**Who needs it, and why**
- A firm builds handling and test cells and hires them out to factories. The cells come back dirty and worn, are re-tooled, and go out again.
- It needs a rodless ball screw linear axis, supplied without a motor, that its own fitters can keep running.
- Volume: 3,000 a year.

**Performance**
- Stroke 500 mm, 10 mm for each motor turn
- Speed 1.1 m/s, repeatability 0.02 mm
- Thrust 1,550 N at peak and 500 N on average, from 2.9 Nm at the input
- Tool of 15 kg, its centre 40 mm above the mounting face, accelerated at 15 m/s²
- Peak forces on the mounting face, one at a time: 930 N across, 1,300 N square to it
- Life 5,000 km, with 31 Nm of roll
- Survives slow homing against its ends, even at full thrust

**Size and surroundings**
- At most 770 mm long, 70 mm wide and 95 mm high; at most 5.5 kg
- IP40, 0 to 60 °C

**What it must fit**
- Motor kits: centring collar 42 mm across and 2.5 mm high; four M4 holes on a 49 mm circle, upright and level; a three-jaw coupling half 30 mm across, its jaw roots 17 mm in front of the motor face
- Tools: two rows 52.5 mm apart, each with two M5 holes 50 mm apart and a 5 H7 pin hole midway; screws go 7.5 mm in
- Clamps: side grooves open from 4.5 to 12.3 mm above a flat underside
- Switches: side grooves with a 5.8 mm opening; two M3 holes 34 mm apart on the moving part for a flag

**Service**
- Whatever keeps dirt out can be replaced with hand tools, without disturbing the bearings
- Greasing from either side
- Covers cannot be refitted upside down
- The moving part shows the firm's blue at both ends

The designer's answer:

**1. What the loads ask for**

- Full thrust needs 1,550 × 0.01 / (2π × 0.9) = 2.74 Nm. That leaves 0.16 Nm of the 2.9 Nm for seals and preload.
- The tool and about 0.6 kg of carriage need 15.6 × 15 = 234 N, so pressing work sets the thrust, not acceleration.
- Roll sets the guide. The speed of 1.1 m/s means 6,600 rpm, which tests a long, thin screw.

**2. The nut goes above the guide**

Side by side, a 34 mm guide block and a 24 mm nut take 58 mm. With two 10.5 mm profile walls that is 79 mm, over the 70 mm limit. Two rails of this size fail too, because their blocks alone take 68 mm.

So one rail lies low in the profile, with the screw above it, 49.5 mm over the underside. A yoke 33 mm wide rises through a 34 mm slot to the carriage. The mounting face ends up 82 mm high.

**3. A long block on a size 15 rail**

The long block is rated at 120 Nm of roll for 100 km. At 31 Nm it lasts (120/31)³ × 100 = 5,800 km. A standard-length block carries nearly 80% as much and would last under 3,000 km.

Rail and block each lie against a milled shoulder. Ten M4 screws hold the 604 mm rail.

**4. A 12 mm screw, and the speed it costs**

- **Buckling:** the root is 9.9 mm across and the longest pushed span is 588 mm. Clamped at one end and hinged at the other, it buckles at about 5.6 kN, 3.6 times the thrust.
- **Life:** the 4.5 kN nut at 500 N lasts (4,500/500)³ = 729 million turns, or 7,290 km.
- **Whirl:** with the carriage at the drive end, 517 mm of screw runs free and whirls near 7,000 rpm. I allow 80% of that, about 0.93 m/s.

A 10 mm screw would drop to about 0.74 m/s. A 16 mm screw would reach the speed, but its nut is some 4 mm larger. Yoke, slot and strip would widen with it, and the strip's channel would come within 0.15 mm of the tool's M5 threads. Those are fixed, so I keep 12 mm and report the shortfall.

**5. Thrust is held at one end only**

From 20 to 60 °C the aluminium profile outgrows the steel screw by 11.5×10⁻⁶ × 628 × 40 = 0.29 mm. Two fixed bearings would fight that.

A double-row angular contact bearing, 10 × 30 × 14, therefore takes thrust both ways in the drive cover. A 698 bearing slides in the end cover. A steel plate with four M3 screws clamps the fixed bearing's outer ring. At 0.7 Nm they give 4 × 0.7/(0.2 × 0.003) = 4.7 kN, three times the thrust.

**6. The nut decides where the bearings sit**

Two dowels set the drive cover. Tolerances add up to 0.04 + 0.025 + 0.025 + 0.045 = 0.135 mm between bearing and nut. The nut never comes closer than 88 mm, so the screw can bend; I estimate 135 N across the nut at worst.

At the far end the nut's flange comes within 15 mm of the bearing, and the screw cannot give. That cover has no dowels. It floats 0.4 mm each way on its screws and is tightened with the carriage run up to it, so the nut centres it.

**7. A coupling without play**

The hub's M4 screw draws it onto the face of the lock collar. At 3 Nm it gives 3.75 kN, and 3,750 × 0.15 × 0.0118 = 6.6 Nm of grip against 2.9 Nm. From the collar the torque goes on to the screw through its thread and clamped faces, so the collar must be tight too. A slot on the screw's flats backs this up, and the clamped hub keeps the collar from unscrewing.

**8. A steel strip closes the slot**

Bellows that fold to a tenth of their length would add 50 mm at each end and make the axis 795 mm long. A strip adds nothing to the length.

It is 42 mm wide, of 0.1 mm stainless spring steel, and magnets along both lips hold it down. Inside the carriage, two ramps of 33 mm radius lift it over the floor. Bending there gives 190,000 × 0.1 / 66 = 290 MPa. Under the caps' tighter shoes I estimate 400 MPa, two thirds of its fatigue limit; a running test must show its life.

**9. Ends meant for homing, not crashes**

A polyurethane buffer 4 mm long stands on a post of each cover and meets the yoke. I estimate 1.7 mm of squash at full thrust. Even with the buffer flat, 0.5 mm is left between carriage and cover.

**10. Materials and processes at 3,000 a year**

- **Profile (6063-T6) and yoke (6061-T6):** extruded, so the grooves, screw ports and yoke outline come free. Ends, seats, bores and holes are machined afterwards. The carriage body is also extruded 6063-T6.
- **Covers:** A356, gravity die-cast with drafted pockets, then machined at bearings and faces.
- **Collar and hub:** turned 7075-T6. The two bearing spacers are ground 42CrMo4.
- **Retainer:** laser-cut S355. The strip clamps are stamped DC01. The cover strip is cut flat and bent once.
- **Lid, caps, inserts and ramps:** moulded acetal.
- **Bought:** screw with nut, rail with block, bearings, circlip, magnets, buffers, O-ring, plugs, dowels and screws.

There are no cables or hoses. Motor, switches and their leads come with the buyer's kits.

**Assembly**

1. Glue the magnet strips into the profile, press in the drive-end dowels, and screw the rail down against its shoulder.
2. On the bench, join block, O-ring, yoke, screw and nut, ramps and carriage body.
3. Slide this group onto the rail from the far end.
4. Lay in strip and lid, and snap on the caps.
5. Fit the inner spacer, the drive cover with its bearing, and the strip's bent end. Then fit the outer spacer, collar and hub.
6. Fit the floating bearing, circlip and end cover. Run the carriage up to the cover, then tighten it.
7. Draw the strip flat through the end cover's window and clamp it.

**Service**

- **Strip:** unbolt the tool, lift the caps' tongues with a screwdriver, take off caps and lid, and release both strip clamps. Both covers stay on.
- **Grease:** each flank has one plug for the guide and one for the nut.

**Check against the brief**

| Target | Verdict |
|---|---|
| Stroke, travel per turn | **Missed** at worst: 500 mm from buffer to buffer, with no reserve for overrun, and ISO 2768-m lets the profile be 0.8 mm short; it must be lengthened by the tolerances between the buffers. Travel met: 10 mm per turn |
| 1.1 m/s | **Missed:** about 0.93 m/s over the full stroke, if the fixed bearing clamps the screw. If it only supports it, the 588 mm that run free at the far end allow 0.93 × (517/588)² = 0.72 m/s; this must be tested. The motor's controller must hold the speed down near both ends only: 42 mm from the drive end the screw allows 0.93 × (517/475)² = 1.1 m/s |
| Repeatability | To be tested |
| 1,550 N from 2.9 Nm | To be tested: 2.74 Nm leaves 0.16 Nm for idling, and thrust at the mounting face puts 1,550 N × 32.5 mm = 50 Nm of pitch on the guide |
| 15 kg tool | Thrust met: 234 of 1,550 N. The guide sees 225 N × 72.5 mm = 16 Nm of pitch; to be tested |
| 930 N across | To be tested. The ball rows see 56 Nm, under half the 100 km rating, and the block screws about 820 N each against 3.75 kN preload. But tipping the 15 mm wide rail on its seat takes 930 × 70 / 7.5 = 8.7 kN, more than the two nearest rail screws hold at 3.75 kN each, so screws further along must help. The rail screws must be class 12.9 at 4 Nm, so that two hold 2 × 4/(0.2 × 0.004) = 10 kN; the profile's threads need testing at that |
| 1,300 N | Met: a twelfth of the block's 16.1 kN; pulled upward, its four screws take 325 N each against 3.75 kN preload |
| 5,000 km | **Missed:** guide 5,800 km under roll alone, screw 7,290 km; the average thrust at the mounting face adds 500 N × 32.5 mm = 16 Nm of pitch, which shortens the guide's life to about (120/47)³ × 100 = 1,700 km if pitch loads it like roll. Two standard-length blocks must replace the long one, for about (2 × 0.8 × 120/47)³ × 100 = 6,800 km. At 58 mm each against 73 mm, and with their screws clear of the nut, they take about 50 of the 75 mm that the axis has to grow, and the screw's speed and buckling must be worked out again |
| Homing | **Missed** at both ends. At the drive end a recess for a grease plug leaves under 1 mm of yoke above the middle of the toe that meets the buffer. Even 2.5 mm thick, as at the toe's edges, it would see 1,550 × 3.4/(14 × 2.5²/6) = 360 MPa and yield; the recess must shrink to the plug's width. At the far end the nut's seat leaves 1.5 mm above the middle of the toe and 2.2 mm on average, which by the same sum sees about 470 MPa; that toe must reach out to the yoke's thicker sides. Full thrust must then be tried at both ends |
| Size | Met: 695 × 61 × 82 mm of 770 × 70 × 95 mm, and about 745 mm long with two blocks |
| Mass | To be tested: specified at 4.47 kg; the pieces add up to an estimated 4.8 kg. Two blocks add 50 mm of axis at 5.4 g/mm, or 0.27 kg, and about as much again in the carriage, which makes 5.3 of the 5.5 kg |
| IP40 | To be tested; the carriage runs 0.5 mm above the profile |
| 0 to 60 °C | Expansion allowed for; to be tested |
| Motor, tool, clamp and switch fits | Met: collar 42 × 2.5 mm, M4 on 49 mm, jaw roots 45 − 28 = 17 mm out; tool rows 52.5 mm apart, M5 at 50 mm and 8.8 mm deep; clamp grooves from 4.5 to 12.3 mm, switch grooves 5.8 mm, flag holes 34 mm apart |
| Strip change, greasing, caps one way up, blue ends | **Missed** for the lid, otherwise met by the service steps above, cheeks that strike the body if a cap is upside down, and a blue insert in each cap (the firm must confirm the shade). Laid in upside down, the lid fouls the caps by only 0.2 mm, but it stands 0.7 mm above the mounting face, so it shows. It must be keyed against that |

Open until the buyer answers:

- At constant full thrust the screw lasts only about 245 km. How long is it held?
- The buffers do not stop a carriage at speed. Will the buyer's switches and controller do so?
- The screw runs back under load, so upright use needs a motor with a brake. Is any planned?

The model that follows has none of these changes yet. Blocks, profile length, rail screws, recess, far toe and lid hold up its release. So does the speed, until the buyer says whether slowing near the ends will do; the manual must state the limit.

design.py (build123d, millimetres) builds the pieces and their assembly, and ends with product, the parts list, where each made piece names the folder of its shop programs. Its other words: bodies: what moves as one, the first standing still; joins: how the copies of a body hold; joints: a tree, each at 0 in the pose drawn; flexible: thin and springy; stops: copies that meet at the end of a range; couples: gears, screws, belts and cables; order: each copy with the way it comes from, and how far; show: about six seconds of the product at work; stands: false if it is held, hung or bolted down; mounted: what a wall, door or bench holds; set: formed after fitting; bends: pressed aside as the other moves; carries: the load of its use; yearly: how many are made in a year; spec: the ratings, loads, sizes and flows of such a product; tools: tool points with their payload; unit: two parts of one bought reducer or screw; tolerances: datums, sizes and fits that matter, by piece. Part 1 of 2:

FILE: design.py
"""Rodless ball screw linear axis, size 60: a 12 x 10 screw and a size 15 guide under a steel cover strip."""
import math

from build123d import *


# The axis. X runs along the stroke from the profile's drive end; heights are above its underside.
STROKE = 500
DEAD_LENGTH = 128
LENGTH = STROKE + DEAD_LENGTH
CARRIAGE_X = 220
AXIS_Z = 49.5
TABLE_Z = 82
LEAD = 10
THRUST = 1550  # N

# Threads: pitch and clearance hole, and the cap screws' heads (diameter, height, key)
PITCH = {3: 0.5, 4: 0.7, 5: 0.8, 6: 1.0, 10: 1.0}
CLEAR = {3: 3.4, 4: 4.5}
CAP_HEAD = {3: (5.5, 3, 2.5), 4: (7, 4, 3)}
DOWEL_D, DOWEL_L, DOWEL_DEEP, DOWEL_SLOT_L = 3, 8, 4.5, 4
DOWEL_PRESS_D = 2.98  # in profile and yoke
LEAD_IN = 0.3

# Profile
WIDTH, HEIGHT = 60, 65
BEVEL_IN, BEVEL_DOWN = 2, 9
SENSOR_OPEN = 5.8
SENSOR_WIDE, SENSOR_DEEP, SENSOR_LIP = 7.2, 5, 1.5
CLAMP_GROOVE_Z = (4.5, 12.3)
CLAMP_GROOVE_DEEP, CLAMP_GROOVE_HOOK = 4.2, 1.3
SLOT_W, CAVITY_W = 34, 39
LIP_Z, TROUGH_Z = 61.5, 3
PEDESTAL_W, PEDESTAL_Z = 30, 12.5
CHAMBERS = [((21.2, 26), (15, 43.5)), ((4, 7), (2, 9.5))]  # spans in Y and Z, each side
COVER_SCREWS = [(side * y, z) for y, z in ((11, 8), (24.75, 59.5)) for side in (-1, 1)]
COVER_DOWELS = [(side * (CAVITY_W / 2 + WIDTH / 2 - SENSOR_DEEP) / 2, AXIS_Z) for side in (-1, 1)]  # at the drive end, level with the screw
PORT_THREAD = 15
MAGNET_W, MAGNET_T, MAGNET_Y = 3.5, 1.5, 20.2

# Guide: size 15 profile rail with a long, low block (pattern R1623: M4 x 6 on 26 x 26). Its 120 N m in roll for 100 km give 5,800 km at 31 N m
RAIL_W, RAIL_H, RAIL_WAIST, RAIL_CHAMFER = 15, 16.2, 11, 0.8
RAIL_Z, RAIL_SEAT_W = 12, 16
FENCE_H, RAIL_FENCE_T, BLOCK_FENCE_T, FENCE_STOCK = 3, 2.5, 1.6, 0.3  # rail and block each lie against a milled shoulder on the +Y side
RAIL_PITCH, RAIL_BORE_D, RAIL_BORE_DEEP = 60, 7.5, 5.9
RAIL_L = LENGTH - 24
RAIL_X = LENGTH - 2 - RAIL_L / 2  # it reaches the far end, where the block is slid on from its keeper
RAIL_HOLES = int((RAIL_L - 20) // RAIL_PITCH) + 1
RAIL_XS = [RAIL_X + RAIL_PITCH * (k - (RAIL_HOLES - 1) / 2) for k in range(RAIL_HOLES)]
GUIDE_H, BLOCK_GAP = 24, 4.1
BLOCK_W, BLOCK_L, BLOCK_STEEL_L = 34, 72.6, 53.6
BLOCK_PITCH, BLOCK_THREAD = 26, 6
BLOCK_SCREWS = [(i * BLOCK_PITCH / 2, j * BLOCK_PITCH / 2) for i in (-1, 1) for j in (-1, 1)]
BLOCK_TOP = RAIL_Z + GUIDE_H
INLET_X, INLET_D, INLET_SEAT_D, INLET_SEAT_DEEP = -30, 2, 6, 1.2  # the block's top grease inlet, in a return cap
INLET_RING = (2.5, 1.5)  # its O-ring: bore and cord

# Covers. Their origin is on the screw's axis in the joint face, and Z points away from the profile.
COVER_W, COVER_BOTTOM, COVER_DRAFT = 61, 1, 1
COVER_BEVEL_IN, COVER_BEVEL_DOWN, COVER_CORNER_R = 2.2, 6.5, 1.6
COVER_EDGE, COVER_BORE_D = 0.6, 9
DRIVE_T, DRIVE_TOP, DRIVE_PARTING, DRIVE_BORE_DEEP = 28, 78, 2.5, 5
DRIVE_SLOPE_L, DRIVE_SLOPE_DOWN, DRIVE_FACET = 5, 0.5, 8
END_T, END_TOP, END_PARTING, END_BORE_DEEP = 12, 70.5, 1, 5
END_TOP_R, END_BOTTOM_R = 5, 8
END_CLEAR = 4.8  # the end cover floats on its screws until the nut has centred its bearing
POCKET_W, POCKET_H, POCKET_R, POCKET_DRAFT = 16, 17, 4, 3
POCKETS = [(side * 16.5, 22.5 - AXIS_Z) for side in (-1, 1)]
DRIVE_POCKET_DEEP, END_POCKET_DEEP = 19, 7
BUFFER_D, BUFFER_L = 7, 4  # full thrust squashes it by 1.7, and nothing else meets within its whole length
BUFFER_STEM_D, BUFFER_STEM_L, BUFFER_HOLE_D = 4, 5, 3.6
BUFFER_Z, POST_D, POST_L = 32.6, 7.5, 17  # the post passes between the rail and the nut's flange
# Motor face T42: centring collar and four M4
SPIGOT_D, SPIGOT_H, RECESS_D = 42, 2.5, 36
MOTOR_PCD, MOTOR_THREAD = 49, 8  # depth
LUG_PCD, NOTCH_D = 43, 8
LUG_ANGLES = (45, 117, 225, 333)  # between the motor's screws
LUG_THREAD = 8

# Bearings (bore, outside, width, between the rings) and what clamps them
FIXED_BEARING = (10, 30, 14, 18)
FLOATING_BEARING = (8, 19, 6, 11.5)
SHOULDER_Z, SHOULDER_BORE = 6.8, 24  # so that the retainer's screw heads lie 0.55 under the motor face
RETAINER_Z = SHOULDER_Z + FIXED_BEARING[2]
RETAINER_T, RETAINER_BORE, RETAINER_PLAY = 5, 21, 0.2
RETAINER_NIP = 0.25  # the retainer bears on the outer ring alone; at 0.7 N m its screws give three times the thrust
SPACER_D, SPACER_BORE, SPACER_L = 16, 10.1, 2  # one each side of the inner ring, whose rounded corner the screw's shoulder is too small for
FLOATING_Z, FLOATING_BORE_DEEP = 0.5, 9.5
CLIP_T, CLIP_GROOVE_D, CLIP_GROOVE_W = 0.8, 7.6, 0.9

# Lock collar and jaw hub
HUB_Z = DRIVE_T + 12.5
COLLAR_D, COLLAR_L, COLLAR_STEP = 31, 14, 2.1
COLLAR_Z = RETAINER_Z + SPACER_L
COLLAR_NOSE = HUB_Z - COLLAR_L - COLLAR_Z
COLLAR_THREAD, COLLAR_BORE = 7, 16
SPANNER_PCD, SPANNER_D, SPANNER_DEEP = 23, 3, 4
HUB_D, HUB_T = 30, 4.5
HUB_BORE_D, HUB_BORE_DEEP = 9, 4.6
BOSS_D, BOSS_L = 15.5, 10.3  # stands free in the collar
PILOT_D, PILOT_L, PILOT_PLAY = 6.5, 3, 0.01  # the screw's ground tip, which alone centres the hub
TANG_D, TANG_W, TANG_L, TANG_PLAY = 8.6, PILOT_D, 4.7, 0.1
HUB_SLOT_DEEP = 4.6
JAWS, JAW_L, JAW_BORE, JAW_CHAMFER, JAW_EDGE = 3, 10.3, 16.6, 1.2, 0.6
JAW_ROOT_W, JAW_RIM_W, JAW_FLANK_R = 4.2, 9.6, 10

# Ball screw and nut
SCREW_D, BALL_D, BALL_CIRCLE = 12, 2.5, 12.4
SCREW_Z = SHOULDER_Z - SPACER_L
SCREW_L = SCREW_Z + LENGTH + FLOATING_Z
JOURNAL_L = FIXED_BEARING[2] + 2 * SPACER_L + COLLAR_THREAD
NOSE_L = JOURNAL_L + TANG_L + PILOT_L
UNDERCUT_D, UNDERCUT_L = 9.7, 0.8
JOURNAL_THREAD, TANG_THREAD, TAIL_L = COLLAR_THREAD + 1.6, 11, 7.6
NUT_D, NUT_L, NUT_FLANGE_D, NUT_FLANGE_T, NUT_FLATS = 24, 26, 36, 7, 25
NUT_PCD, NUT_ANGLE, NUT_THREAD = 30, 35, 8
NUT_SCREWS = [(i * NUT_PCD / 2 * math.cos(math.radians(NUT_ANGLE)), j * NUT_PCD / 2 * math.sin(math.radians(NUT_ANGLE))) for i in (-1, 1) for j in (-1, 1)]

# Carriage. Body, yoke and deflectors have their origin in the joint between body and yoke.
JOINT_Z = HEIGHT + 0.5
BODY_L, BODY_H = 107, TABLE_Z - JOINT_Z
LID_SEAT_W, LID_T, LID_SUNK = 45, 2, 0.7
LEDGE_H = BODY_H - LID_SUNK - LID_T
CHANNEL_W, FLOOR_L, FLOOR_T, FLOOR_CORNER_R = 43.2, 52, 7, 3
RELIEF_X, RELIEF_W, RELIEF_H = 31, 51, 11  # under the lands at both ends, for the caps' shoes
TABLE_ROWS, TABLE_PITCH, TABLE_THREAD, PIN_D, PIN_DEEP = 52.5, 50, 8.8, 5, 5  # the tool's M5 screws go 7.5 in
TABLE_MOUTH = 5.5
TABLE_HOLES = [(i * TABLE_PITCH / 2, j * TABLE_ROWS / 2) for i in (-1, 1) for j in (-1, 1)]
FLAG_XS, FLAG_H, FLAG_THREAD = (-13, 21), 5, 4.5  # depth
GREASE_XS, GREASE_H, PLUG_THREAD, PLUG_MOUTH = (0, 12), 4.3, 5.6, 6.8  # short plugs that bear no load
GREASE_D, OUTLET_D, GUIDE_GREASE_Y = 3, 2.5, 12.5  # flange sealant closes the joint round the outlets
NUT_GREASE_X, GREASE_CHANNEL_W, GREASE_CHANNEL_DEEP = 21, 3, 1.5
GALLERY_H, GALLERY_THREAD, GALLERY_RECESS_D, GALLERY_RECESS_DEEP = 3, 5.5, 26, 5  # two plugged bores lead under the screw to the block's inlet
GALLERY_Z = BLOCK_TOP + GALLERY_H - JOINT_Z
TONGUE_H, TONGUE_L, TONGUE_W, TONGUE_T, TONGUE_PLAY = 8.8, 21.5, 5.6, 1.4, 0.2
PRY_GAP = 1  # beyond each tongue's tip, where a screwdriver lifts it
BARB, BARB_SEAT = 0.6, 0.7
BODY_SCREWS = [(i * 21, j * 13) for i in (-1, 1) for j in (-1, 1)]
BODY_DOWELS = [(-6, -12), (5, 12)]  # offset, so that the body fits one way only
BODY_BORE_D, BODY_BORE_DEEP, BODY_THREAD = 7.5, 4.2, 8.4
YOKE_L = DEAD_LENGTH - 2 * (POST_L + BUFFER_L)
YOKE_W, YOKE_H, YOKE_BORE, YOKE_BORE_UP = 33, JOINT_Z - BLOCK_TOP, 19, 2
YOKE_LEAD_IN, YOKE_LEAD_IN_DEEP = 1.5, 5  # into the profile's slot
TOE_L, TOE_W, TOE_H, YOKE_SEAT_DEEP, FENCE_TRACK_W = 5.5, 14, 7, 0.3, 8
NUT_SEAT_DEEP, HEAD_SLOT_W, HEAD_SLOT_DEEP = NUT_L + 0.5, 8, 4.3

CAP_T, CAP_W, CAP_H, CAP_SIDE_R, CAP_EDGE_R = 5, 59.8, 16, 4, 2.5
TONGUE_GROOVE_DEEP = (WIDTH - CAP_W) / 2 + TONGUE_T
CAP_POCKET_W, CAP_POCKET_FROM, CAP_POCKET_DEEP = 54, 2, 1.7
SHOE_W, SHOE_L, SHOE_R, SHOE_TIP_R = 50, 4, 12, 0.6  # lays the strip back on the profile
KEY_PITCH, KEY_T, KEY_H = 47.6, 1.6, 6  # the shoe's cheeks strike the lands if the cap is upside down
INSERT_W, INSERT_H, INSERT_Y, INSERT_T, INSERT_SUNK = 48, 8, 8.3, 2.5, 1.5
CAP_WALL = CAP_T - INSERT_SUNK - CAP_POCKET_DEEP
PEG_D, PEG_TIGHT = 3, 0.06
STUD_PITCH, STUD_PLAY, STUD_HEAD_D, STUD_HEAD_H = 32, 0.2, 5.4, 1.4
LID_PLAY, LID_END_PLAY = 0.2, 0.3  # acetal outgrows the body by 0.4 in length at 60 C
LID_LUG_W, LID_LUG_L, LID_LUG_T = 30, 1.6, 1.4
MOULD_DRAFT = 1
DEFLECTOR_L, DEFLECTOR_W, DEFLECTOR_GAP, DEFLECTOR_WALL = 15, 36, 0.2, 1.6
DEFLECTOR_PEGS, DEFLECTOR_PEG_L = [(7.6, side * 13) for side in (-1, 1)], 3
FOOT_W, FOOT_L, FOOT_T = 10, 1.6, 1.4
FOOT_SEAT_W, FOOT_SEAT_L, FOOT_SEAT_H, FOOT_SEAT_R = 14, 2, 1.6, 1.5
DEFLECTOR_MAGNETS = [(7.6, side * 5.2) for side in (-1, 1)]
DISC_D, DISC_T, DISC_SEAT_H, DISC_BOSS_D = 6, 4, 4.2, 8.4

# Cover strip and its clamps
STRIP_W = 42
STRIP_T = 0.1  # bends to 400 MPa under the shoes, two thirds of its fatigue limit
STRIP_Z = HEIGHT - STRIP_T
CREST_H, RAMP_R, RAMP_ANGLE = FLOOR_T + 0.5, 33, 27
BAR_W, BAR_T, BAR_R, BAR_PITCH = 8, 1.5, 0.8, 33
# At the drive end the strip is bent up and screwed into a pocket of the cover, which stays on while it is changed
HOOK_R, HOOK_SCREW_Z, HOOK_THREAD = 0.6, 70.5, 7.5
HOOK_L = HOOK_SCREW_Z + BAR_W / 2 - STRIP_Z
HOOK_SCREWS = [(side * BAR_PITCH / 2, HOOK_SCREW_Z) for side in (-1, 1)]
HOOK_POCKET_W, HOOK_POCKET_Z, HOOK_POCKET_R, HOOK_POCKET_DEEP = 47, (64.5, 75.5), 2.2, 3.5
# At the far end it runs into the empty slot and is drawn flat by its tab; then the bar is slid in over it
STRIP_MOUTH_W, STRIP_MOUTH_DEEP, STRIP_SLOT_H, STRIP_LEAD_IN = 54, 1.6, 2, 0.4
STRIP_SLOT_W, STRIP_SLOT_DEEP = 45, 8.3
STRIP_TAIL, TAB_W, TAB_END = 6.5, 10, 11
WINDOW_W, WINDOW_H, WINDOW_Z, WINDOW_DEEP = 16, 6, 65.4, 4.5  # in the outer face, for pliers
SET_SCREW_PITCH, SET_SCREW_Z = 24, 3.2

LOW = (Align.CENTER, Align.CENTER, Align.MIN)
HIGH = (Align.CENTER, Align.CENTER, Align.MAX)


def rounded_polygon(corners):
    """A sketch through the corners (x, y, radius), each rounded to its own radius."""
    with BuildSketch() as sketch:
        with BuildLine():
            Polyline([c[:2] for c in corners], close=True)
        make_face()
        for radius in sorted({c[2] for c in corners} - {0}):
            spots = [Vector(c[:2]) for c in corners if c[2] == radius]
            fillet([v for v in sketch.vertices() if any((Vector(v) - s).length < 1e-6 for s in spots)], radius)
    return sketch.sketch


def both_sides(half):
    """The corners of a symmetric outline, from those of its right half."""
    return half + [(-x, y, r) for x, y, r in reversed(half)]


def tap_drill_depth(size, thread):
    return thread + 1.6 * PITCH[size]


def tapped_holes(size, thread):
    """Blind tapped holes at the current locations, with chip room under the thread."""
    Cylinder(size / 2, thread, align=HIGH, mode=Mode.SUBTRACT)
    Cylinder((size - PITCH[size]) / 2, tap_drill_depth(size, thread), align=HIGH, mode=Mode.SUBTRACT)


def seats(diameter, depth, mouth=None):
    """Blind holes with a lead-in chamfer at the current locations."""
    mouth = mouth or diameter + 2 * LEAD_IN
    Cylinder(diameter / 2, depth, align=HIGH, mode=Mode.SUBTRACT)
    Cone(diameter / 2, mouth / 2, (mouth - diameter) / 2, align=HIGH, mode=Mode.SUBTRACT)


def dowel_slot(dowels):
    """The second of two dowels stands in a slot that points at the first, so that both go in."""
    (x0, y0), (x1, y1) = dowels
    with BuildSketch() as slot:
        with Locations((x1, y1)):
            SlotOverall(DOWEL_SLOT_L, DOWEL_D, rotation=math.degrees(math.atan2(y1 - y0, x1 - x0)))
    return slot.sketch


def profile_outline():
    side, lip, wall = WIDTH / 2, SLOT_W / 2, CAVITY_W / 2
    low, high = CLAMP_GROOVE_Z
    back, mouth = side - CLAMP_GROOVE_DEEP, side - SENSOR_LIP
    magnet_in, magnet_out = MAGNET_Y - MAGNET_W / 2 - 0.05, MAGNET_Y + MAGNET_W / 2 + 0.05
    clamp_groove = [(side, low, 0.4), (mouth, low, 0.4), (mouth, low - CLAMP_GROOVE_HOOK, 0.5), (back, low - CLAMP_GROOVE_HOOK, 0.5),
                    (back, high - CLAMP_GROOVE_HOOK, 0.5), (back + CLAMP_GROOVE_HOOK, high, 0.5), (side, high, 0.4)]
    sensor_half = [(side, SENSOR_OPEN / 2, 0.4), (mouth, SENSOR_OPEN / 2, 0.3), (mouth, SENSOR_WIDE / 2, 0.3), (side - SENSOR_DEEP, SENSOR_WIDE / 2, 1)]
    sensor_groove = [(y, AXIS_Z - z, r) for y, z, r in sensor_half] + [(y, AXIS_Z + z, r) for y, z, r in reversed(sensor_half)]
    top = [(side, HEIGHT - BEVEL_DOWN, 8), (side - BEVEL_IN, HEIGHT, 0.8), (magnet_out, HEIGHT, 0.3), (magnet_out, STRIP_Z - MAGNET_T, 0),
           (magnet_in, STRIP_Z - MAGNET_T, 0), (magnet_in, STRIP_Z, 0.3), (lip, STRIP_Z, 0.4)]
    inside = [(lip, LIP_Z, 0.8), (wall, LIP_Z - (wall - lip), 2), (wall, TROUGH_Z, 1.5), (PEDESTAL_W / 2, TROUGH_Z, 1.5), (PEDESTAL_W / 2, PEDESTAL_Z, 1)]
    return both_sides([(side, 0, 0.8)] + clamp_groove + sensor_groove + top + inside)


def profile_section():
    with BuildSketch() as section:
        add(rounded_polygon(profile_outline()))
        with Locations((RAIL_W / 2 - FENCE_STOCK, RAIL_Z + FENCE_H)):
            RectangleRounded(RAIL_FENCE_T + FENCE_STOCK, FENCE_H + 0.5, 0.5, align=(Align.MIN, Align.MAX))
        for (y0, y1), (z0, z1) in CHAMBERS:
            with Locations(*[(side * (y0 + y1) / 2, (z0 + z1) / 2) for side in (-1, 1)]):
                RectangleRounded(y1 - y0, z1 - z0, 1.4, mode=Mode.SUBTRACT)
        with Locations(*COVER_SCREWS):  # screw ports, at the core size of M4
            Circle((4 - PITCH[4]) / 2, mode=Mode.SUBTRACT)
    return section.sketch


def make_profile():
    section = profile_section()
    with BuildPart() as profile:
        extrude(Plane.YZ * section, amount=LENGTH, dir=(1, 0, 0))
        with Locations((0, RAIL_W / 2, RAIL_Z)):  # the rail's seat, with its shoulder on the +Y side
            Box(LENGTH, RAIL_SEAT_W, FENCE_H, align=(Align.MIN, Align.MAX, Align.MIN), mode=Mode.SUBTRACT)
        with Locations(*[(x, 0, RAIL_Z) for x in RAIL_XS]):
            Hole(4 / 2, RAIL_Z)
        for x, out in ((0, -1), (LENGTH, 1)):
            with Locations(*[Plane((x, y, z), z_dir=(out, 0, 0)) for y, z in COVER_SCREWS]):
                Hole(4 / 2, PORT_THREAD)
        with Locations(*[Plane((0, y, z), z_dir=(-1, 0, 0)) for y, z in COVER_DOWELS]):
            seats(DOWEL_PRESS_D, DOWEL_DEEP)
    return profile.part


def on_cover(places):
    return [(y, z - AXIS_Z) for y, z in places]


def cover_outline(top):
    side, top = COVER_W / 2, top - AXIS_Z
    return both_sides([(side, COVER_BOTTOM - AXIS_Z, COVER_CORNER_R), (side, top - COVER_BEVEL_DOWN, 8), (side - COVER_BEVEL_IN, top, COVER_CORNER_R)])


def cover_casting(thickness, top, parting, pocket_deep, flank):
    """What both covers share as cast: drafted from the parting, cut to a flank outline, and cored with two pockets."""
    outline = Plane.XY.offset(parting) * rounded_polygon(cover_outline(top))
    flank = Plane.YZ * rounded_polygon(flank)
    with BuildPart() as casting:
        extrude(outline, amount=parting, dir=(0, 0, -1), taper=math.degrees(math.atan(0.4 / parting)))
        extrude(outline, amount=thickness - parting - COVER_EDGE, dir=(0, 0, 1), taper=COVER_DRAFT)
        extrude(casting.faces().sort_by(Axis.Z)[-1], amount=COVER_EDGE, taper=45)
        extrude(flank, amount=COVER_W, both=True, mode=Mode.INTERSECT)
        with BuildSketch():
            with Locations(*POCKETS):
                RectangleRounded(POCKET_W, POCKET_H, POCKET_R)
        extrude(amount=pocket_deep, taper=POCKET_DRAFT, mode=Mode.SUBTRACT)
        fillet([e for f in casting.faces().filter_by(Plane.XY) if abs(f.center().Z - pocket_deep) < 1e-6 for e in f.edges()], 2)
    return casting.part


def drive_cover_casting():
    top, bottom = DRIVE_TOP - AXIS_Z, -AXIS_Z
    draft = math.tan(math.radians(COVER_DRAFT))
    knee = top - 0.1 - draft * (DRIVE_T - DRIVE_SLOPE_L - DRIVE_PARTING)
    flank = [(bottom, 0, 0), (top - 0.05, 0, DRIVE_PARTING - 0.1), (knee, DRIVE_T - DRIVE_SLOPE_L, 20), (knee - DRIVE_SLOPE_DOWN, DRIVE_T, 0), (bottom, DRIVE_T, 0)]
    body = cover_casting(DRIVE_T, DRIVE_TOP, DRIVE_PARTING, DRIVE_POCKET_DEEP, flank)
    with BuildPart() as casting:
        add(body)
        for side in (-1, 1):  # the lower front corners are cut off
            split(bisect_by=Plane((side * COVER_W / 2, COVER_BOTTOM - AXIS_Z, DRIVE_T - DRIVE_FACET), z_dir=(side * 0.9, -1, 1)), keep=Keep.BOTTOM)
    return casting.part


def end_cover_casting():
    top, bottom = END_TOP - AXIS_Z, COVER_BOTTOM - AXIS_Z
    flank = [(bottom - 0.2, 0, 0), (top + 0.2, 0, 0), (top - 0.3, END_T, END_TOP_R), (bottom + 0.3, END_T, END_BOTTOM_R)]
    return cover_casting(END_T, END_TOP, END_PARTING, END_POCKET_DEEP, flank)


def cover_blank(casting, thickness, clear, bore_deep):
    """A cover with what both have in common: the buffer's post and the screw holes."""
    with BuildPart() as cover:
        add(casting)
        with Locations((0, BUFFER_Z - AXIS_Z)):
            Cylinder(POST_D / 2, POST_L, align=HIGH)
        with Locations(Plane((0, BUFFER_Z - AXIS_Z, -POST_L), z_dir=(0, 0, -1))):
            seats(BUFFER_HOLE_D, BUFFER_STEM_L + 1)
        with Locations(*[(x, y, thickness) for x, y in on_cover(COVER_SCREWS)]):
            CounterBoreHole(clear / 2, COVER_BORE_D / 2, bore_deep, thickness)
    return cover.part


def lugs(diameter):
    """Places on a circle, one for each of the retainer's lugs, with X pointing outward."""
    return [Rot(0, 0, angle) * Pos(diameter / 2, 0) for angle in LUG_ANGLES]


def make_drive_cover():
    blank, slot = cover_blank(drive_cover_casting(), DRIVE_T, CLEAR[4], DRIVE_BORE_DEEP), dowel_slot(on_cover(COVER_DOWELS))
    floor = RETAINER_Z - RETAINER_NIP
    with BuildPart() as cover:
        add(blank)
        with Locations((0, 0, DRIVE_T)):
            Cylinder(SPIGOT_D / 2, SPIGOT_H, align=LOW)
        chamfer(cover.edges().group_by(Axis.Z)[-1], LEAD_IN)
        with BuildSketch(Plane.XY.offset(floor)):  # recess for the retainer and its lugs
            Circle(RECESS_D / 2)
            with Locations(*lugs(LUG_PCD / 2)):
                SlotCenterToCenter(LUG_PCD / 2, NOTCH_D)
        extrude(amount=DRIVE_T, mode=Mode.SUBTRACT)
        with Locations((0, 0, floor)):
            seats(FIXED_BEARING[1], floor - SHOULDER_Z, FIXED_BEARING[1] + 1)
            Hole(SHOULDER_BORE / 2, floor)
            with Locations(*lugs(LUG_PCD)):
                tapped_holes(3, LUG_THREAD)
        with Locations((0, 0, DRIVE_T)):
            with PolarLocations(MOTOR_PCD / 2, 4):
                tapped_holes(4, MOTOR_THREAD)
        with Locations(Plane((*on_cover(COVER_DOWELS)[0], 0), z_dir=(0, 0, -1))):
            seats(DOWEL_D, DOWEL_DEEP)
        extrude(slot, amount=DOWEL_DEEP, mode=Mode.SUBTRACT)
        with BuildSketch():  # sinks the strip's hook, its bar and their screws clear of the carriage
            with Locations((0, sum(HOOK_POCKET_Z) / 2 - AXIS_Z)):
                RectangleRounded(HOOK_POCKET_W, HOOK_POCKET_Z[1] - HOOK_POCKET_Z[0], HOOK_POCKET_R)
        extrude(amount=HOOK_POCKET_DEEP, mode=Mode.SUBTRACT)
        with Locations(*[Plane((x, y, HOOK_POCKET_DEEP), z_dir=(0, 0, -1)) for x, y in on_cover(HOOK_SCREWS)]):
            tapped_holes(3, HOOK_THREAD)
    return cover.part


def make_end_cover():
    blank = cover_blank(end_cover_casting(), END_T, END_CLEAR, END_BORE_DEEP)
    slot_y = STRIP_Z + STRIP_SLOT_H / 2 - AXIS_Z
    with BuildPart() as cover:
        add(blank)
        with Locations(Plane((0, 0, 0), z_dir=(0, 0, -1))):
            seats(FLOATING_BEARING[1], FLOATING_BORE_DEEP, FLOATING_BEARING[1] + 1)
        for width, deep in ((STRIP_SLOT_W, STRIP_SLOT_DEEP), (STRIP_MOUTH_W, STRIP_MOUTH_DEEP)):
            with BuildSketch():
                with Locations((0, slot_y)):
                    SlotOverall(width, STRIP_SLOT_H)
            extrude(amount=deep, mode=Mode.SUBTRACT)
        chamfer(cover.edges().filter_by_position(Axis.Z, -0.01, 0.01).filter_by_position(Axis.Y, slot_y - STRIP_SLOT_H, slot_y + STRIP_SLOT_H)
                .filter_by_position(Axis.X, -STRIP_MOUTH_W / 2 - 0.01, STRIP_MOUTH_W / 2 + 0.01), STRIP_LEAD_IN)
        with BuildSketch(Plane.XY.offset(END_T)):
            with Locations((0, WINDOW_Z - AXIS_Z)):
                SlotOverall(WINDOW_W, WINDOW_H)
        extrude(amount=-WINDOW_DEEP, mode=Mode.SUBTRACT)
        with Locations(Plane((0, END_TOP - AXIS_Z, SET_SCREW_Z), x_dir=(1, 0, 0), z_dir=(0, 1, 0))):
            with GridLocations(SET_SCREW_PITCH, 0, 2, 1):
                Hole(3 / 2, END_TOP - AXIS_Z - slot_y)
    return cover.part


def retainer_outline():
    with BuildSketch() as outline:
        Circle(RECESS_D / 2 - RETAINER_PLAY)
        with Locations(*lugs(LUG_PCD / 2)):
            SlotCenterToCenter(LUG_PCD / 2, NOTCH_D - 2 * RETAINER_PLAY)
        fillet([v for v in outline.vertices() if abs(Vector(v).length - RECESS_D / 2 + RETAINER_PLAY) < 1e-6 and abs(v.Y) > 1e-6], 0.4)
    return outline.sketch


def make_bearing_retainer():
    outline = retainer_outline()
    with BuildPart() as retainer:
        extrude(outline, amount=RETAINER_T)
        Hole(RETAINER_BORE / 2)
        with Locations(*lugs(LUG_PCD)):
            Hole(CLEAR[3] / 2)
    return retainer.part


def make_bearing_spacer():
    with BuildPart() as spacer:
        Cylinder(SPACER_D / 2, SPACER_L, align=LOW)
        Hole(SPACER_BORE / 2)
    return spacer.part


def make_lock_collar():
    """Clamps the fixed bearing's inner ring. The hub, keyed to the screw and drawn against it, keeps it from turning."""
    length = COLLAR_NOSE + COLLAR_L
    with BuildPart() as collar:
        Cylinder(SPACER_D / 2, COLLAR_NOSE, align=LOW)
        with Locations((0, 0, COLLAR_NOSE)):
            Cylinder(COLLAR_D / 2, COLLAR_L - COLLAR_STEP, align=LOW)
            Cylinder(HUB_D / 2, COLLAR_L, align=LOW)
        rims = collar.edges().filter_by(GeomType.CIRCLE)
        chamfer([rims.group_by(SortBy.RADIUS)[-1].sort_by(Axis.Z)[0], rims.sort_by(Axis.Z)[-1]], LEAD_IN)
        with Locations((0, 0, length - COLLAR_STEP)):
            Cone(COLLAR_D / 2, HUB_D / 2, (COLLAR_D - HUB_D) / 2, align=LOW)
        with Locations((0, 0, length)):
            Hole(FIXED_BEARING[0] / 2)  # M10 x 1
            seats(COLLAR_BORE, length - COLLAR_THREAD)
            with PolarLocations(SPANNER_PCD / 2, 2):  # for a pin spanner
                Hole(SPANNER_D / 2, SPANNER_DEEP)
    return collar.part


def jaw_flank():
    """Root and rim corner of the flank on the +Y side of the jaw that lies along X."""
    return [(math.sqrt(d**2 - w**2) / 2, w / 2) for d, w in ((JAW_BORE, JAW_ROOT_W), (HUB_D, JAW_RIM_W))]


def make_jaw_hub():
    """Its screw clamps it on the collar's face, which holds 6.5 N m without play; the slot on the screw's flats backs that up."""
    (x0, y0), (x1, y1) = jaw_flank()
    with BuildSketch() as jaw:
        with BuildLine():
            RadiusArc((x0, y0), (x1, y1), -JAW_FLANK_R)
            RadiusArc((x1, y1), (x1, -y1), HUB_D / 2)
            RadiusArc((x1, -y1), (x0, -y0), -JAW_FLANK_R)
            RadiusArc((x0, -y0), (x0, y0), -JAW_BORE / 2)
        make_face()
    with BuildPart() as hub:
        Cylinder(HUB_D / 2, HUB_T, align=LOW)
        Cylinder(BOSS_D / 2, BOSS_L, align=HIGH)
        rims = hub.edges().filter_by(GeomType.CIRCLE)
        chamfer([rims.sort_by(Axis.Z)[0], rims.group_by(Axis.Z)[1].sort_by(SortBy.RADIUS)[-1]], LEAD_IN)
        with BuildSketch(Plane.XY.offset(HUB_T)):
            with PolarLocations(0, JAWS):
                add(jaw.sketch)
        extrude(amount=JAW_L)
        chamfer([e for e in hub.edges().group_by(Axis.Z)[-1] if abs(e.radius - JAW_FLANK_R) < 1e-6], JAW_EDGE)
        with BuildSketch(Plane.XZ):  # lead-in for the coupling's spider and housing
            tip = HUB_T + JAW_L
            Polygon((HUB_D / 2 - JAW_CHAMFER, tip), (HUB_D / 2 + 1, tip - JAW_CHAMFER - 1), (HUB_D / 2 + 1, tip), align=None)
        revolve(axis=Axis.Z, mode=Mode.SUBTRACT)
        with Locations((0, 0, HUB_T)):
            CounterBoreHole(CLEAR[4] / 2, HUB_BORE_D / 2, HUB_BORE_DEEP, HUB_T + BOSS_L)
        with Locations((0, 0, -BOSS_L)):  # reamed seat on the screw's tip, with its drilled end
            Cylinder(PILOT_D / 2, HUB_SLOT_DEEP + PILOT_L, align=LOW, mode=Mode.SUBTRACT)
            Cylinder((PILOT_D - 0.2) / 2, HUB_SLOT_DEEP + PILOT_L + 0.5, align=LOW, mode=Mode.SUBTRACT)
        with BuildSketch(Plane.YZ):  # takes the screw's flats
            side = (TANG_W + TANG_PLAY) / 2
            with Locations((0, -BOSS_L)):
                Polygon(*[c[:2] for c in both_sides([(side + LEAD_IN, 0, 0), (side, LEAD_IN, 0), (side, HUB_SLOT_DEEP, 0)])], align=None)
        extrude(amount=BOSS_D, both=True, mode=Mode.SUBTRACT)
    return hub.part


def body_outline():
    side = WIDTH / 2
    return both_sides([(side, 0, 0.4), (side, BODY_H, 0.4), (LID_SEAT_W / 2, BODY_H, 0), (LID_SEAT_W / 2, LEDGE_H, 0), (CHANNEL_W / 2, LEDGE_H, 0), (CHANNEL_W / 2, FLOOR_T, 0.4)])


def make_carriage_body():
    section, slot = Plane.YZ * rounded_polygon(body_outline()), dowel_slot(BODY_DOWELS)
    groove_w = TONGUE_W + 2 * TONGUE_PLAY
    barb_x = BODY_L / 2 - TONGUE_L + TONGUE_W / 2
    with BuildPart() as body:
        extrude(section, amount=BODY_L / 2, both=True)
        with BuildSketch():  # the floor ends where the strip comes down
            with GridLocations(FLOOR_L + BODY_L, 0, 2, 1):
                RectangleRounded(BODY_L, CHANNEL_W, FLOOR_CORNER_R)
        extrude(amount=LEDGE_H, mode=Mode.SUBTRACT)
        with BuildSketch():
            with GridLocations(2 * RELIEF_X + BODY_L, 0, 2, 1):
                RectangleRounded(BODY_L, RELIEF_W, FLOOR_CORNER_R)
        extrude(amount=RELIEF_H, mode=Mode.SUBTRACT)
        with BuildSketch():  # the deflectors' feet are trapped here
            with GridLocations(FLOOR_L, 0, 2, 1):
                RectangleRounded(2 * FOOT_SEAT_L, FOOT_SEAT_W, FOOT_SEAT_R)
        extrude(amount=FOOT_SEAT_H, mode=Mode.SUBTRACT)
        with Locations(*[(x, y, BODY_H) for x, y in TABLE_HOLES]):
            tapped_holes(5, TABLE_THREAD)
            seats(5, TABLE_THREAD, TABLE_MOUTH)
        with Locations((0, 0, BODY_H)):
            with GridLocations(0, TABLE_ROWS, 1, 2):
                seats(PIN_D, PIN_DEEP, TABLE_MOUTH)
        with Locations(*[(x, y, FLOOR_T) for x, y in BODY_SCREWS]):
            CounterBoreHole(CLEAR[4] / 2, BODY_BORE_D / 2, BODY_BORE_DEEP, FLOOR_T)
        with Locations(Plane((*BODY_DOWELS[0], 0), z_dir=(0, 0, -1))):
            seats(DOWEL_D, DOWEL_DEEP)
        extrude(slot, amount=DOWEL_DEEP, mode=Mode.SUBTRACT)
        for side in (-1, 1):
            flank = lambda x, z, deep=0: Plane((x, side * (WIDTH / 2 - deep), z), x_dir=(1, 0, 0), z_dir=(0, side, 0))
            with BuildSketch(flank(0, TONGUE_H)):  # grooves for the caps' tongues
                with GridLocations(2 * (barb_x - PRY_GAP) + TONGUE_L, 0, 2, 1):
                    SlotCenterToCenter(TONGUE_L, groove_w)
            extrude(amount=-TONGUE_GROOVE_DEEP, mode=Mode.SUBTRACT)
            with BuildSketch(flank(0, TONGUE_H)):  # seats of their barbs
                with GridLocations(2 * barb_x - PRY_GAP, 0, 2, 1):
                    SlotCenterToCenter(PRY_GAP, groove_w)
            extrude(amount=-TONGUE_GROOVE_DEEP - BARB_SEAT, mode=Mode.SUBTRACT)
            with Locations(*[flank(x, FLAG_H) for x in FLAG_XS]):
                tapped_holes(3, FLAG_THREAD)
            with Locations(*[flank(x, GREASE_H) for x in GREASE_XS]):
                tapped_holes(6, PLUG_THREAD)
                seats(6, PLUG_THREAD, PLUG_MOUTH)
                Hole(GREASE_D / 2, WIDTH / 2)
        with Locations((GREASE_XS[0], GUIDE_GREASE_Y), (GREASE_XS[1], 0)):  # down to the guide and to the nut
            Cylinder(OUTLET_D / 2, GREASE_H, align=LOW, mode=Mode.SUBTRACT)
    return body.part


def yoke_outline():
    under = -YOKE_H - YOKE_SEAT_DEEP
    side, inner, outer, tip = YOKE_W / 2, BLOCK_W / 2 - FENCE_STOCK, BLOCK_W / 2 + BLOCK_FENCE_T, -YOKE_H - FENCE_H
    keel = both_sides([(-TOE_W / 2, under, 1), (-TOE_W / 2, -YOKE_H - TOE_H, 1)])
    fence = [(inner, under, 0), (inner, tip, 0.3), (outer, tip, 0.5), (outer, 2 - YOKE_H, 1), (side, 2 - YOKE_H + outer - side, 1)]
    return [(-side, 0, 0), (-side, under, 0.3), *keel, *fence, (side, 0, 0)]


def deflector_pegs():
    return [(end * (FLOOR_L / 2 + x), y) for end in (-1, 1) for x, y in DEFLECTOR_PEGS]


def galleries():
    """Mouth and length of the yoke's cross bore and of its long bore."""
    start = GALLERY_RECESS_DEEP - YOKE_L / 2
    return [(Plane((GREASE_XS[0], -YOKE_W / 2, GALLERY_Z), z_dir=(0, -1, 0)), YOKE_W / 2 + GUIDE_GREASE_Y + 0.5),
            (Plane((start, 0, GALLERY_Z), z_dir=(-1, 0, 0)), GREASE_XS[0] - start)]


def make_yoke():
    section = Plane.YZ * rounded_polygon(yoke_outline())
    axis = AXIS_Z - JOINT_Z
    with BuildPart() as yoke:
        extrude(section, amount=YOKE_L / 2, both=True)
        with Locations((0, 0, -YOKE_H)):  # seat on the guide block, between the toes that meet the buffers
            Box(YOKE_L - 2 * TOE_L, BLOCK_W, TOE_H, align=HIGH, mode=Mode.SUBTRACT)
        with Locations((0, BLOCK_W / 2, -YOKE_H)):  # the shoulder, milled from end to end
            Box(YOKE_L, FENCE_TRACK_W, TOE_H, align=(Align.CENTER, Align.MAX, Align.MAX), mode=Mode.SUBTRACT)
        with Locations(Plane((YOKE_L / 2, 0, axis + YOKE_BORE_UP), z_dir=(1, 0, 0))):
            Hole(YOKE_BORE / 2, YOKE_L)
        with Locations(Plane((YOKE_L / 2, 0, axis), z_dir=(1, 0, 0))):
            seats(NUT_D, NUT_SEAT_DEEP)
        with Locations(Plane((-YOKE_L / 2, 0, axis), z_dir=(-1, 0, 0))):
            Hole(GALLERY_RECESS_D / 2, GALLERY_RECESS_DEEP)
        with BuildSketch():  # this end enters the profile first
            with Locations(*[(-YOKE_L / 2, side * YOKE_W / 2) for side in (-1, 1)]):
                RegularPolygon(YOKE_LEAD_IN, 4)
        extrude(amount=-YOKE_LEAD_IN_DEEP, mode=Mode.SUBTRACT)
        with Locations(*[Plane((YOKE_L / 2, y, axis + z), z_dir=(1, 0, 0)) for y, z in NUT_SCREWS]):
            tapped_holes(3, NUT_THREAD)
        with Locations(*BLOCK_SCREWS):
            Hole(CLEAR[4] / 2, YOKE_H)
        with BuildSketch():
            with GridLocations(BLOCK_PITCH, BLOCK_PITCH + HEAD_SLOT_W, 2, 2):
                SlotCenterToCenter(HEAD_SLOT_W, HEAD_SLOT_W, rotation=90)
        extrude(amount=-HEAD_SLOT_DEEP, mode=Mode.SUBTRACT)
        with Locations(*BODY_SCREWS):
            tapped_holes(4, BODY_THREAD)
        with Locations(*BODY_DOWELS):
            seats(DOWEL_PRESS_D, DOWEL_DEEP)
        with Locations(*deflector_pegs()):
            seats(PEG_D, DEFLECTOR_PEG_L + 0.5)
        with Locations((GREASE_XS[0], GUIDE_GREASE_Y)):  # grease to the guide: down, across, along, and out over the block's inlet
            Hole(GREASE_D / 2, -GALLERY_Z)
        for mouth, length in galleries():
            with Locations(mouth):
                Hole((4 - PITCH[4]) / 2, length)
                Hole(4 / 2, GALLERY_THREAD)
        with Locations((INLET_X, 0, GALLERY_Z)):
            Cylinder(INLET_D / 2, GALLERY_H, align=HIGH, mode=Mode.SUBTRACT)
        with BuildSketch():  # grease channel to the nut
            SlotCenterPoint(((GREASE_XS[1] + NUT_GREASE_X) / 2, 0), (NUT_GREASE_X, 0), GREASE_CHANNEL_W)
        extrude(amount=-GREASE_CHANNEL_DEEP, mode=Mode.SUBTRACT)
        with Locations((NUT_GREASE_X, 0)):
            Hole(INLET_D / 2, -axis)
    return yoke.part


def cap_shoe():
    """The cap's lower wall, carried on into the body with a rounded sole, and its two cheeks."""
    with BuildPart() as shoe:
        with BuildSketch():
            Rectangle(SHOE_W, CAP_POCKET_FROM, align=(Align.CENTER, Align.MIN))
        extrude(amount=-SHOE_L, taper=MOULD_DRAFT)
        with Locations((0, SHOE_R, SHOE_R * math.sin(math.radians(MOULD_DRAFT)))):
            Cylinder(SHOE_R, 2 * SHOE_W, rotation=(0, 90, 0), mode=Mode.INTERSECT)
        fillet(shoe.edges().group_by(Axis.Z)[0].sort_by(Axis.Y)[0], SHOE_TIP_R)
        with BuildSketch(Plane.XY.offset(CAP_POCKET_DEEP)):
            with Locations((0, CAP_POCKET_FROM - 0.5)):
                with GridLocations(KEY_PITCH, 0, 2, 1):
                    Rectangle(KEY_T, KEY_H - CAP_POCKET_FROM + 0.5, align=(Align.CENTER, Align.MIN))
        extrude(amount=-CAP_POCKET_DEEP - SHOE_L, taper=MOULD_DRAFT)
    return shoe.part


def make_carriage_cap():
    """Z points away from the carriage body, Y up from its underside."""
    inner, shoe = CAP_W / 2 - TONGUE_T, cap_shoe()
    barb_z = TONGUE_W / 2 - TONGUE_L
    with BuildPart() as tongue:
        with BuildSketch(Plane((inner, TONGUE_H, 0), x_dir=(0, 0, -1), z_dir=(1, 0, 0))):
            SlotCenterToCenter(-2 * barb_z, TONGUE_W)
            split(bisect_by=Plane.YZ)
        extrude(amount=TONGUE_T)
        with Locations(Plane((inner, TONGUE_H, barb_z), z_dir=(-1, 0, 0))):
            Cylinder(TONGUE_W / 2, BARB, align=LOW)
        split(bisect_by=Plane((inner + 0.1, 0, -TONGUE_L), z_dir=(TONGUE_W - 1, 0, BARB + 0.1)))  # the barb's lead-in
    lean = CAP_T * math.tan(math.radians(MOULD_DRAFT))
    plan = Plane.XZ * rounded_polygon(both_sides([(CAP_W / 2, 0, 0), (CAP_W / 2 - lean, CAP_T, CAP_SIDE_R)]))
    flank = Plane.YZ * rounded_polygon([(0, 0, 0), (CAP_H, 0, 0), (CAP_H - lean, CAP_T, CAP_EDGE_R), (lean, CAP_T, CAP_EDGE_R)])
    with BuildPart() as cap:
        extrude(flank, amount=CAP_W, both=True)
        extrude(plan, amount=2 * CAP_H, both=True, mode=Mode.INTERSECT)
        add(tongue.part)
        mirror(tongue.part, about=Plane.YZ)
        with BuildSketch():  # takes the lid's lug, and keeps the wall even
            with Locations((0, (CAP_POCKET_FROM + LEDGE_H) / 2)):
                RectangleRounded(CAP_POCKET_W, LEDGE_H - CAP_POCKET_FROM, 1.5)
        extrude(amount=CAP_POCKET_DEEP, taper=MOULD_DRAFT, mode=Mode.SUBTRACT)
        fillet(cap.edges().filter_by_position(Axis.Z, CAP_POCKET_DEEP - 0.01, CAP_POCKET_DEEP + 0.01).filter_by_position(Axis.X, -CAP_POCKET_W / 2, CAP_POCKET_W / 2), 0.4)
        add(shoe)
        with BuildSketch(Plane.XY.offset(CAP_T)):
            with Locations((0, INSERT_Y)):
                SlotOverall(INSERT_W + 1.2, INSERT_H + 0.4)
        extrude(amount=-INSERT_SUNK, taper=MOULD_DRAFT, mode=Mode.SUBTRACT)
        with Locations((0, INSERT_Y)):
            with GridLocations(STUD_PITCH, 0, 2, 1):
                Hole((PEG_D + STUD_PLAY) / 2)
    return cap.part


def insert_with_studs(length):
    with BuildPart() as insert:
        with BuildSketch():
            SlotOverall(INSERT_W, INSERT_H)
        extrude(amount=INSERT_T, taper=MOULD_DRAFT)
        fillet(insert.edges().group_by(Axis.Z)[-1], 0.6)
        with GridLocations(STUD_PITCH, 0, 2, 1):
            Cylinder(PEG_D / 2, length, align=HIGH)
    return insert.part


def make_cap_insert():
    """As fitted: its two studs are heat-staked behind the cap's wall."""
    plate = insert_with_studs(CAP_WALL)
    with BuildPart() as insert:
        add(plate)
        with Locations((0, 0, -CAP_WALL)):
            with GridLocations(STUD_PITCH, 0, 2, 1):
                Cylinder(STUD_HEAD_D / 2, STUD_HEAD_H, align=HIGH)
    return insert.part


def make_carriage_lid():
    length = BODY_L - 2 * LID_END_PLAY
    with BuildPart() as lid:
        with BuildSketch():
            Rectangle(length, LID_SEAT_W - 2 * LID_PLAY)
        extrude(amount=LID_T, taper=MOULD_DRAFT)
        with BuildSketch():  # lugs that reach under the caps' upper walls
            with GridLocations(length, 0, 2, 1):
                RectangleRounded(2 * LID_LUG_L, LID_LUG_W, 0.5)
        extrude(amount=-LID_LUG_T, taper=MOULD_DRAFT)
    return lid.part


def deflector_solid(inset):
    """The deflector's outer body, or with an inset the room inside it. X runs down the ramp from the crest."""
    with BuildPart() as solid:
        with BuildSketch():
            with Locations(((DEFLECTOR_L + DEFLECTOR_GAP) / 2, 0)):
                RectangleRounded(DEFLECTOR_L - DEFLECTOR_GAP - 2 * inset, DEFLECTOR_W - 2 * inset, 2.4 - inset)
        extrude(amount=CREST_H, taper=MOULD_DRAFT)
        with Locations((0, 0, CREST_H - RAMP_R)):
            Cylinder(RAMP_R - inset, 2 * DEFLECTOR_W, rotation=(90, 0, 0), mode=Mode.INTERSECT)
    return solid.part


def make_strip_deflector():
    outside, room = deflector_solid(0), deflector_solid(DEFLECTOR_WALL)
    with BuildPart() as deflector:
        add(outside)
        add(room, mode=Mode.SUBTRACT)
        with BuildSketch():
            with Locations(*DEFLECTOR_MAGNETS):
                Circle(DISC_BOSS_D / 2)
            with Locations(*DEFLECTOR_PEGS):
                Circle((PEG_D + PEG_TIGHT) / 2)
        extrude(amount=CREST_H, taper=-MOULD_DRAFT)
        add(outside, mode=Mode.INTERSECT)
        with Locations((-FOOT_L, 0)):  # reaches under the body's floor
            Box(FOOT_L + 1, FOOT_W, FOOT_T, align=(Align.MIN, Align.CENTER, Align.MIN))
        with Locations(*DEFLECTOR_MAGNETS):  # the yoke shuts these seats
            Cylinder((DISC_D - PEG_TIGHT) / 2, DISC_SEAT_H, align=LOW, mode=Mode.SUBTRACT)
        with Locations(*DEFLECTOR_PEGS):
            Cylinder((PEG_D + PEG_TIGHT) / 2, DEFLECTOR_PEG_L, align=HIGH)
        chamfer(deflector.edges().group_by(Axis.Z)[0], LEAD_IN)
    return deflector.part


def strip_ramp():
    """Length of the straight between a ramp's two arcs, and the ramp's run along X."""
    angle, radii = math.radians(RAMP_ANGLE), 2 * RAMP_R + STRIP_T
    straight = (JOINT_Z + CREST_H - STRIP_Z - radii * (1 - math.cos(angle))) / math.sin(angle)
    return straight, radii * math.sin(angle) + straight * math.cos(angle)


def strip_plan(start, shoulder):
    """The strip's outline from its start to the shoulders at its far end, and the tab beyond them."""
    side, tip = STRIP_W / 2, shoulder + TAB_END - STRIP_TAIL
    half = [(start, -side, 0), (shoulder, -side, 2), (shoulder, -TAB_W / 2, 1), (tip, -TAB_W / 2, 2)]
    return rounded_polygon(half + [(x, -y, r) for x, y, r in reversed(half)])


def make_cover_strip():
    """As it lies in the axis: bent up at the drive end, and sprung over the deflectors wherever the carriage stands."""
    straight, run = strip_ramp()
    foot, end = CARRIAGE_X - FLOOR_L / 2 - run, LENGTH + TAB_END
    plan = strip_plan(-HOOK_POCKET_DEEP - 1, LENGTH + STRIP_TAIL)
    with BuildPart() as strip:
        with BuildSketch(Plane.XZ):
            with BuildLine():
                for up in (0, STRIP_T):  # underside, then top
                    edge = Line((up - HOOK_POCKET_DEEP, HOOK_L), (up - HOOK_POCKET_DEEP, HOOK_R + STRIP_T))
                    edge = JernArc(edge @ 1, edge % 1, HOOK_R + STRIP_T - up, 90)
                    edge = Line(edge @ 1, (foot, up))
                    for way, flat in ((1, FLOOR_L), (-1, end - foot - 2 * run - FLOOR_L)):
                        hollow, round_ = RAMP_R + STRIP_T - up, RAMP_R + up
                        edge = JernArc(edge @ 1, edge % 1, hollow if way > 0 else round_, way * RAMP_ANGLE)
                        edge = PolarLine(edge @ 1, straight, way * RAMP_ANGLE)
                        edge = JernArc(edge @ 1, edge % 1, round_ if way > 0 else hollow, -way * RAMP_ANGLE)
                        edge = PolarLine(edge @ 1, flat, 0)
                Line((-HOOK_POCKET_DEEP, HOOK_L), (STRIP_T - HOOK_POCKET_DEEP, HOOK_L))
                Line((end, 0), (end, STRIP_T))
            make_face()
        extrude(amount=STRIP_W / 2, both=True)
        extrude(plan, amount=2 * HOOK_L, both=True, mode=Mode.INTERSECT)
        with Locations(*[Plane((0, y, z - STRIP_Z), z_dir=(1, 0, 0)) for y, z in HOOK_SCREWS]):
            Hole(CLEAR[3] / 2, 2 * HOOK_POCKET_DEEP)
    return strip.part


def make_strip_clamp():
    """The same bar serves both ends; only the drive end uses its holes."""
    with BuildPart() as bar:
        with BuildSketch():
            RectangleRounded(STRIP_W, BAR_W, BAR_R)
        extrude(amount=BAR_T)
        with GridLocations(BAR_PITCH, 0, 2, 1):
            Hole(CLEAR[3] / 2)
    return bar.part


# Bought parts


def rail_bar(length, play):
    side, waist = RAIL_W / 2 + play, RAIL_WAIST / 2 + play
    half = [(side, -play, 0), (side, 0.45 * RAIL_H, 0), (waist, 0.58 * RAIL_H, 0), (waist, 0.68 * RAIL_H, 0),
            (side, 0.8 * RAIL_H, 0), (side, 0.95 * RAIL_H + play, 0), (side - 0.05 * RAIL_H, RAIL_H + play, 0)]
    section = Plane.YZ * rounded_polygon(both_sides(half))
    with BuildPart() as bar:
        extrude(section, amount=length / 2, both=True)
    return bar.part


def make_guide_rail():
    bar = rail_bar(RAIL_L, 0)
    with BuildPart() as rail:
        Box(RAIL_L, RAIL_W, RAIL_H, align=LOW)
        chamfer([e for e in rail.edges() if abs(e.center().X) > 1 and e.center().Z > 1], RAIL_CHAMFER)  # lead-in for the block
        add(bar, mode=Mode.INTERSECT)
        with Locations(*[(x - RAIL_X, 0, RAIL_H) for x in RAIL_XS]):
            CounterBoreHole(CLEAR[4] / 2, RAIL_BORE_D / 2, RAIL_BORE_DEEP)
    return rail.part

def make_guide_block():
    way, height = rail_bar(BLOCK_L, 0.15), GUIDE_H - BLOCK_GAP
    with BuildPart() as block:
        with Locations((0, 0, BLOCK_GAP)):
            Box(BLOCK_STEEL_L, BLOCK_W, height, align=LOW)
            chamfer(block.edges().filter_by(Axis.X), 0.5)
            Box(BLOCK_L - 4, BLOCK_W - 1, height - 0.3, align=LOW)  # return caps
            Box(BLOCK_L, BLOCK_W - 2, height - 2, align=LOW)  # end seals
        add(way, mode=Mode.SUBTRACT)
        with Locations(*[(x, y, GUIDE_H) for x, y in BLOCK_SCREWS]):
            Hole(4 / 2, BLOCK_THREAD)
        with Locations((INLET_X, 0, GUIDE_H)):
            CounterBoreHole(INLET_D / 2, INLET_SEAT_D / 2, INLET_SEAT_DEEP, 4)
    return block.part


def make_o_ring(bore, cord):
    with BuildPart() as ring:
        Torus((bore + cord) / 2, cord / 2)
    return ring.part


def make_ball_screw():
    """Z runs from the shoulder at the fixed bearing toward the far end."""
    journal, tail = FIXED_BEARING[0], FLOATING_BEARING[0]
    turns = int(SCREW_L // LEAD) - 1
    with BuildPart() as groove:
        with BuildLine() as track:
            Helix(LEAD, LEAD, BALL_CIRCLE / 2)
        with BuildSketch(Plane(track.line @ 0, z_dir=track.line % 0)):
            Circle(BALL_D / 2)
        sweep(is_frenet=True)
    with BuildPart() as screw:
        Cylinder(SCREW_D / 2, SCREW_L, rotation=(0, 0, 90), align=LOW)
        chamfer(screw.edges().sort_by(Axis.Z)[-1], 0.5)
        Cylinder(journal / 2, JOURNAL_L, align=HIGH)
        with Locations((0, 0, SCREW_L)):
            Cylinder(tail / 2, TAIL_L, align=LOW)
        ends = screw.edges().filter_by(GeomType.CIRCLE).sort_by(Axis.Z)
        chamfer([ends[0], ends[-1]], LEAD_IN)
        with BuildSketch(Plane.XY.offset(-JOURNAL_L)):
            Circle(TANG_D / 2)
            Rectangle(TANG_D, TANG_W, mode=Mode.INTERSECT)
        extrude(amount=-TANG_L)
        with Locations((0, 0, -NOSE_L)):
            Cylinder((PILOT_D - PILOT_PLAY) / 2, PILOT_L, align=LOW)
        chamfer(screw.edges().sort_by(Axis.Z)[0], LEAD_IN)
        with Locations(Plane((0, 0, -NOSE_L), z_dir=(0, 0, -1))):
            tapped_holes(4, TANG_THREAD)
        with BuildSketch():  # undercut, so that the spacer lies flat on the shoulder
            Circle(journal)
            Circle(UNDERCUT_D / 2, mode=Mode.SUBTRACT)
        extrude(amount=-UNDERCUT_L, mode=Mode.SUBTRACT)
        with BuildSketch(Plane.XY.offset(SCREW_L + FLOATING_BEARING[2])):
            Circle(tail)
            Circle(CLIP_GROOVE_D / 2, mode=Mode.SUBTRACT)
        extrude(amount=CLIP_GROOVE_W, mode=Mode.SUBTRACT)
        with Locations(*[(0, 0, SCREW_L / 2 + (k - turns / 2) * LEAD) for k in range(turns)]):
            add(groove.part, mode=Mode.SUBTRACT)
    return screw.part


def make_ball_nut():
    """The flange's seat is at Z = 0, and the body lies below it."""
    with BuildPart() as nut:
        Cylinder(NUT_D / 2, NUT_L, align=HIGH)
        chamfer(nut.edges().sort_by(Axis.Z)[0], 0.5)
        with BuildSketch():
            Circle(NUT_FLANGE_D / 2)
            Rectangle(NUT_FLANGE_D, NUT_FLATS, mode=Mode.INTERSECT)
            with Locations(*NUT_SCREWS):
                Circle(CLEAR[3] / 2, mode=Mode.SUBTRACT)
        extrude(amount=NUT_FLANGE_T)
        Hole(SCREW_D / 2 + 0.2)
        with Locations((0, 0, NUT_FLANGE_T), (0, 0, -NUT_L)):  # the wipers lie sunk in its ends
            Cylinder(SCREW_D / 2 + 3, 2, mode=Mode.SUBTRACT)
        start, middle = NUT_GREASE_X - YOKE_L / 2, (NUT_FLANGE_T - NUT_L) / 2
        top = Plane((0, NUT_D / 2, middle), x_dir=(0, 0, 1), z_dir=(0, 1, 0))
        with BuildSketch(top):  # a groove, which the yoke's bore closes, leads the grease to a hole amid the balls
            SlotCenterPoint(((start - middle) / 2, 0), (0, 0), INLET_D)
        extrude(amount=-INLET_D / 2, mode=Mode.SUBTRACT)
        with Locations(top):
            Hole(INLET_D / 2, NUT_D / 2)
    return nut.part


def make_bearing_ring(bearing, outer):
    bore, outside, width, between = bearing
    with BuildPart() as ring:
        Cylinder((outside if outer else between) / 2, width, align=LOW)
        if outer:
            chamfer(ring.edges().filter_by(GeomType.CIRCLE), 0.3)
        Hole((between + 0.2 if outer else bore) / 2)
    return ring.part


def make_circlip():
    inner, lug, gap = CLIP_GROOVE_D / 2, 3.2, 1.8
    with BuildPart() as clip:
        with BuildSketch():
            with Locations((0, 0.3)):
                Circle(inner + 1.2)
            Rectangle(gap + 4.8, inner + lug, align=(Align.CENTER, Align.MAX))
            Circle(inner + lug, mode=Mode.INTERSECT)
            Circle(inner, mode=Mode.SUBTRACT)
            Rectangle(gap, 2 * (inner + lug), align=(Align.CENTER, Align.MAX), mode=Mode.SUBTRACT)
            with Locations((-2.1, -5.4), (2.1, -5.4)):
                Circle(0.6, mode=Mode.SUBTRACT)
        extrude(amount=CLIP_T)
    return clip.part


def hexagon_socket(key):
    with BuildSketch() as socket:
        RegularPolygon(key / 2, 6, major_radius=False)
    return socket.sketch


def make_cap_screw(size, length):
    head, height, key = CAP_HEAD[size]
    socket = Plane.XY.offset(height) * hexagon_socket(key)
    with BuildPart() as screw:
        Cylinder(head / 2, height, align=LOW)
        Cylinder(size / 2, length, align=HIGH)
        rims = screw.edges().filter_by(GeomType.CIRCLE).sort_by(Axis.Z)
        chamfer([rims[0], rims[-1]], 0.1 * size)
        extrude(socket, amount=-0.55 * height, mode=Mode.SUBTRACT)
    return screw.part


def make_button_screw(length):
    socket = Plane.XY.offset(1.65) * hexagon_socket(2)
    with BuildPart() as screw:
        with BuildSketch(Plane.XZ):
            with BuildLine():
                Polyline((1.3, 1.65), (0, 1.65), (0, -length), (1.15, -length), (1.5, 0.35 - length), (1.5, 0), (2.85, 0), (2.85, 0.3))
                RadiusArc((2.85, 0.3), (1.3, 1.65), -2.9)
            make_face()
        revolve(axis=Axis.Z)
        extrude(socket, amount=-1.1, mode=Mode.SUBTRACT)
    return screw.part


def make_set_screw(size, length):
    socket = hexagon_socket(size / 2)
    with BuildPart() as screw:
        Cylinder(size / 2, length, align=HIGH)
        chamfer(screw.edges().sort_by(Axis.Z)[0], 0.1 * size)
        extrude(socket, amount=-0.4 * length, mode=Mode.SUBTRACT)
    return screw.part


def make_pin(diameter, length, edge):
    with BuildPart() as pin:
        Cylinder(diameter / 2, length, align=LOW)
        chamfer(pin.edges().filter_by(GeomType.CIRCLE), edge)
    return pin.part
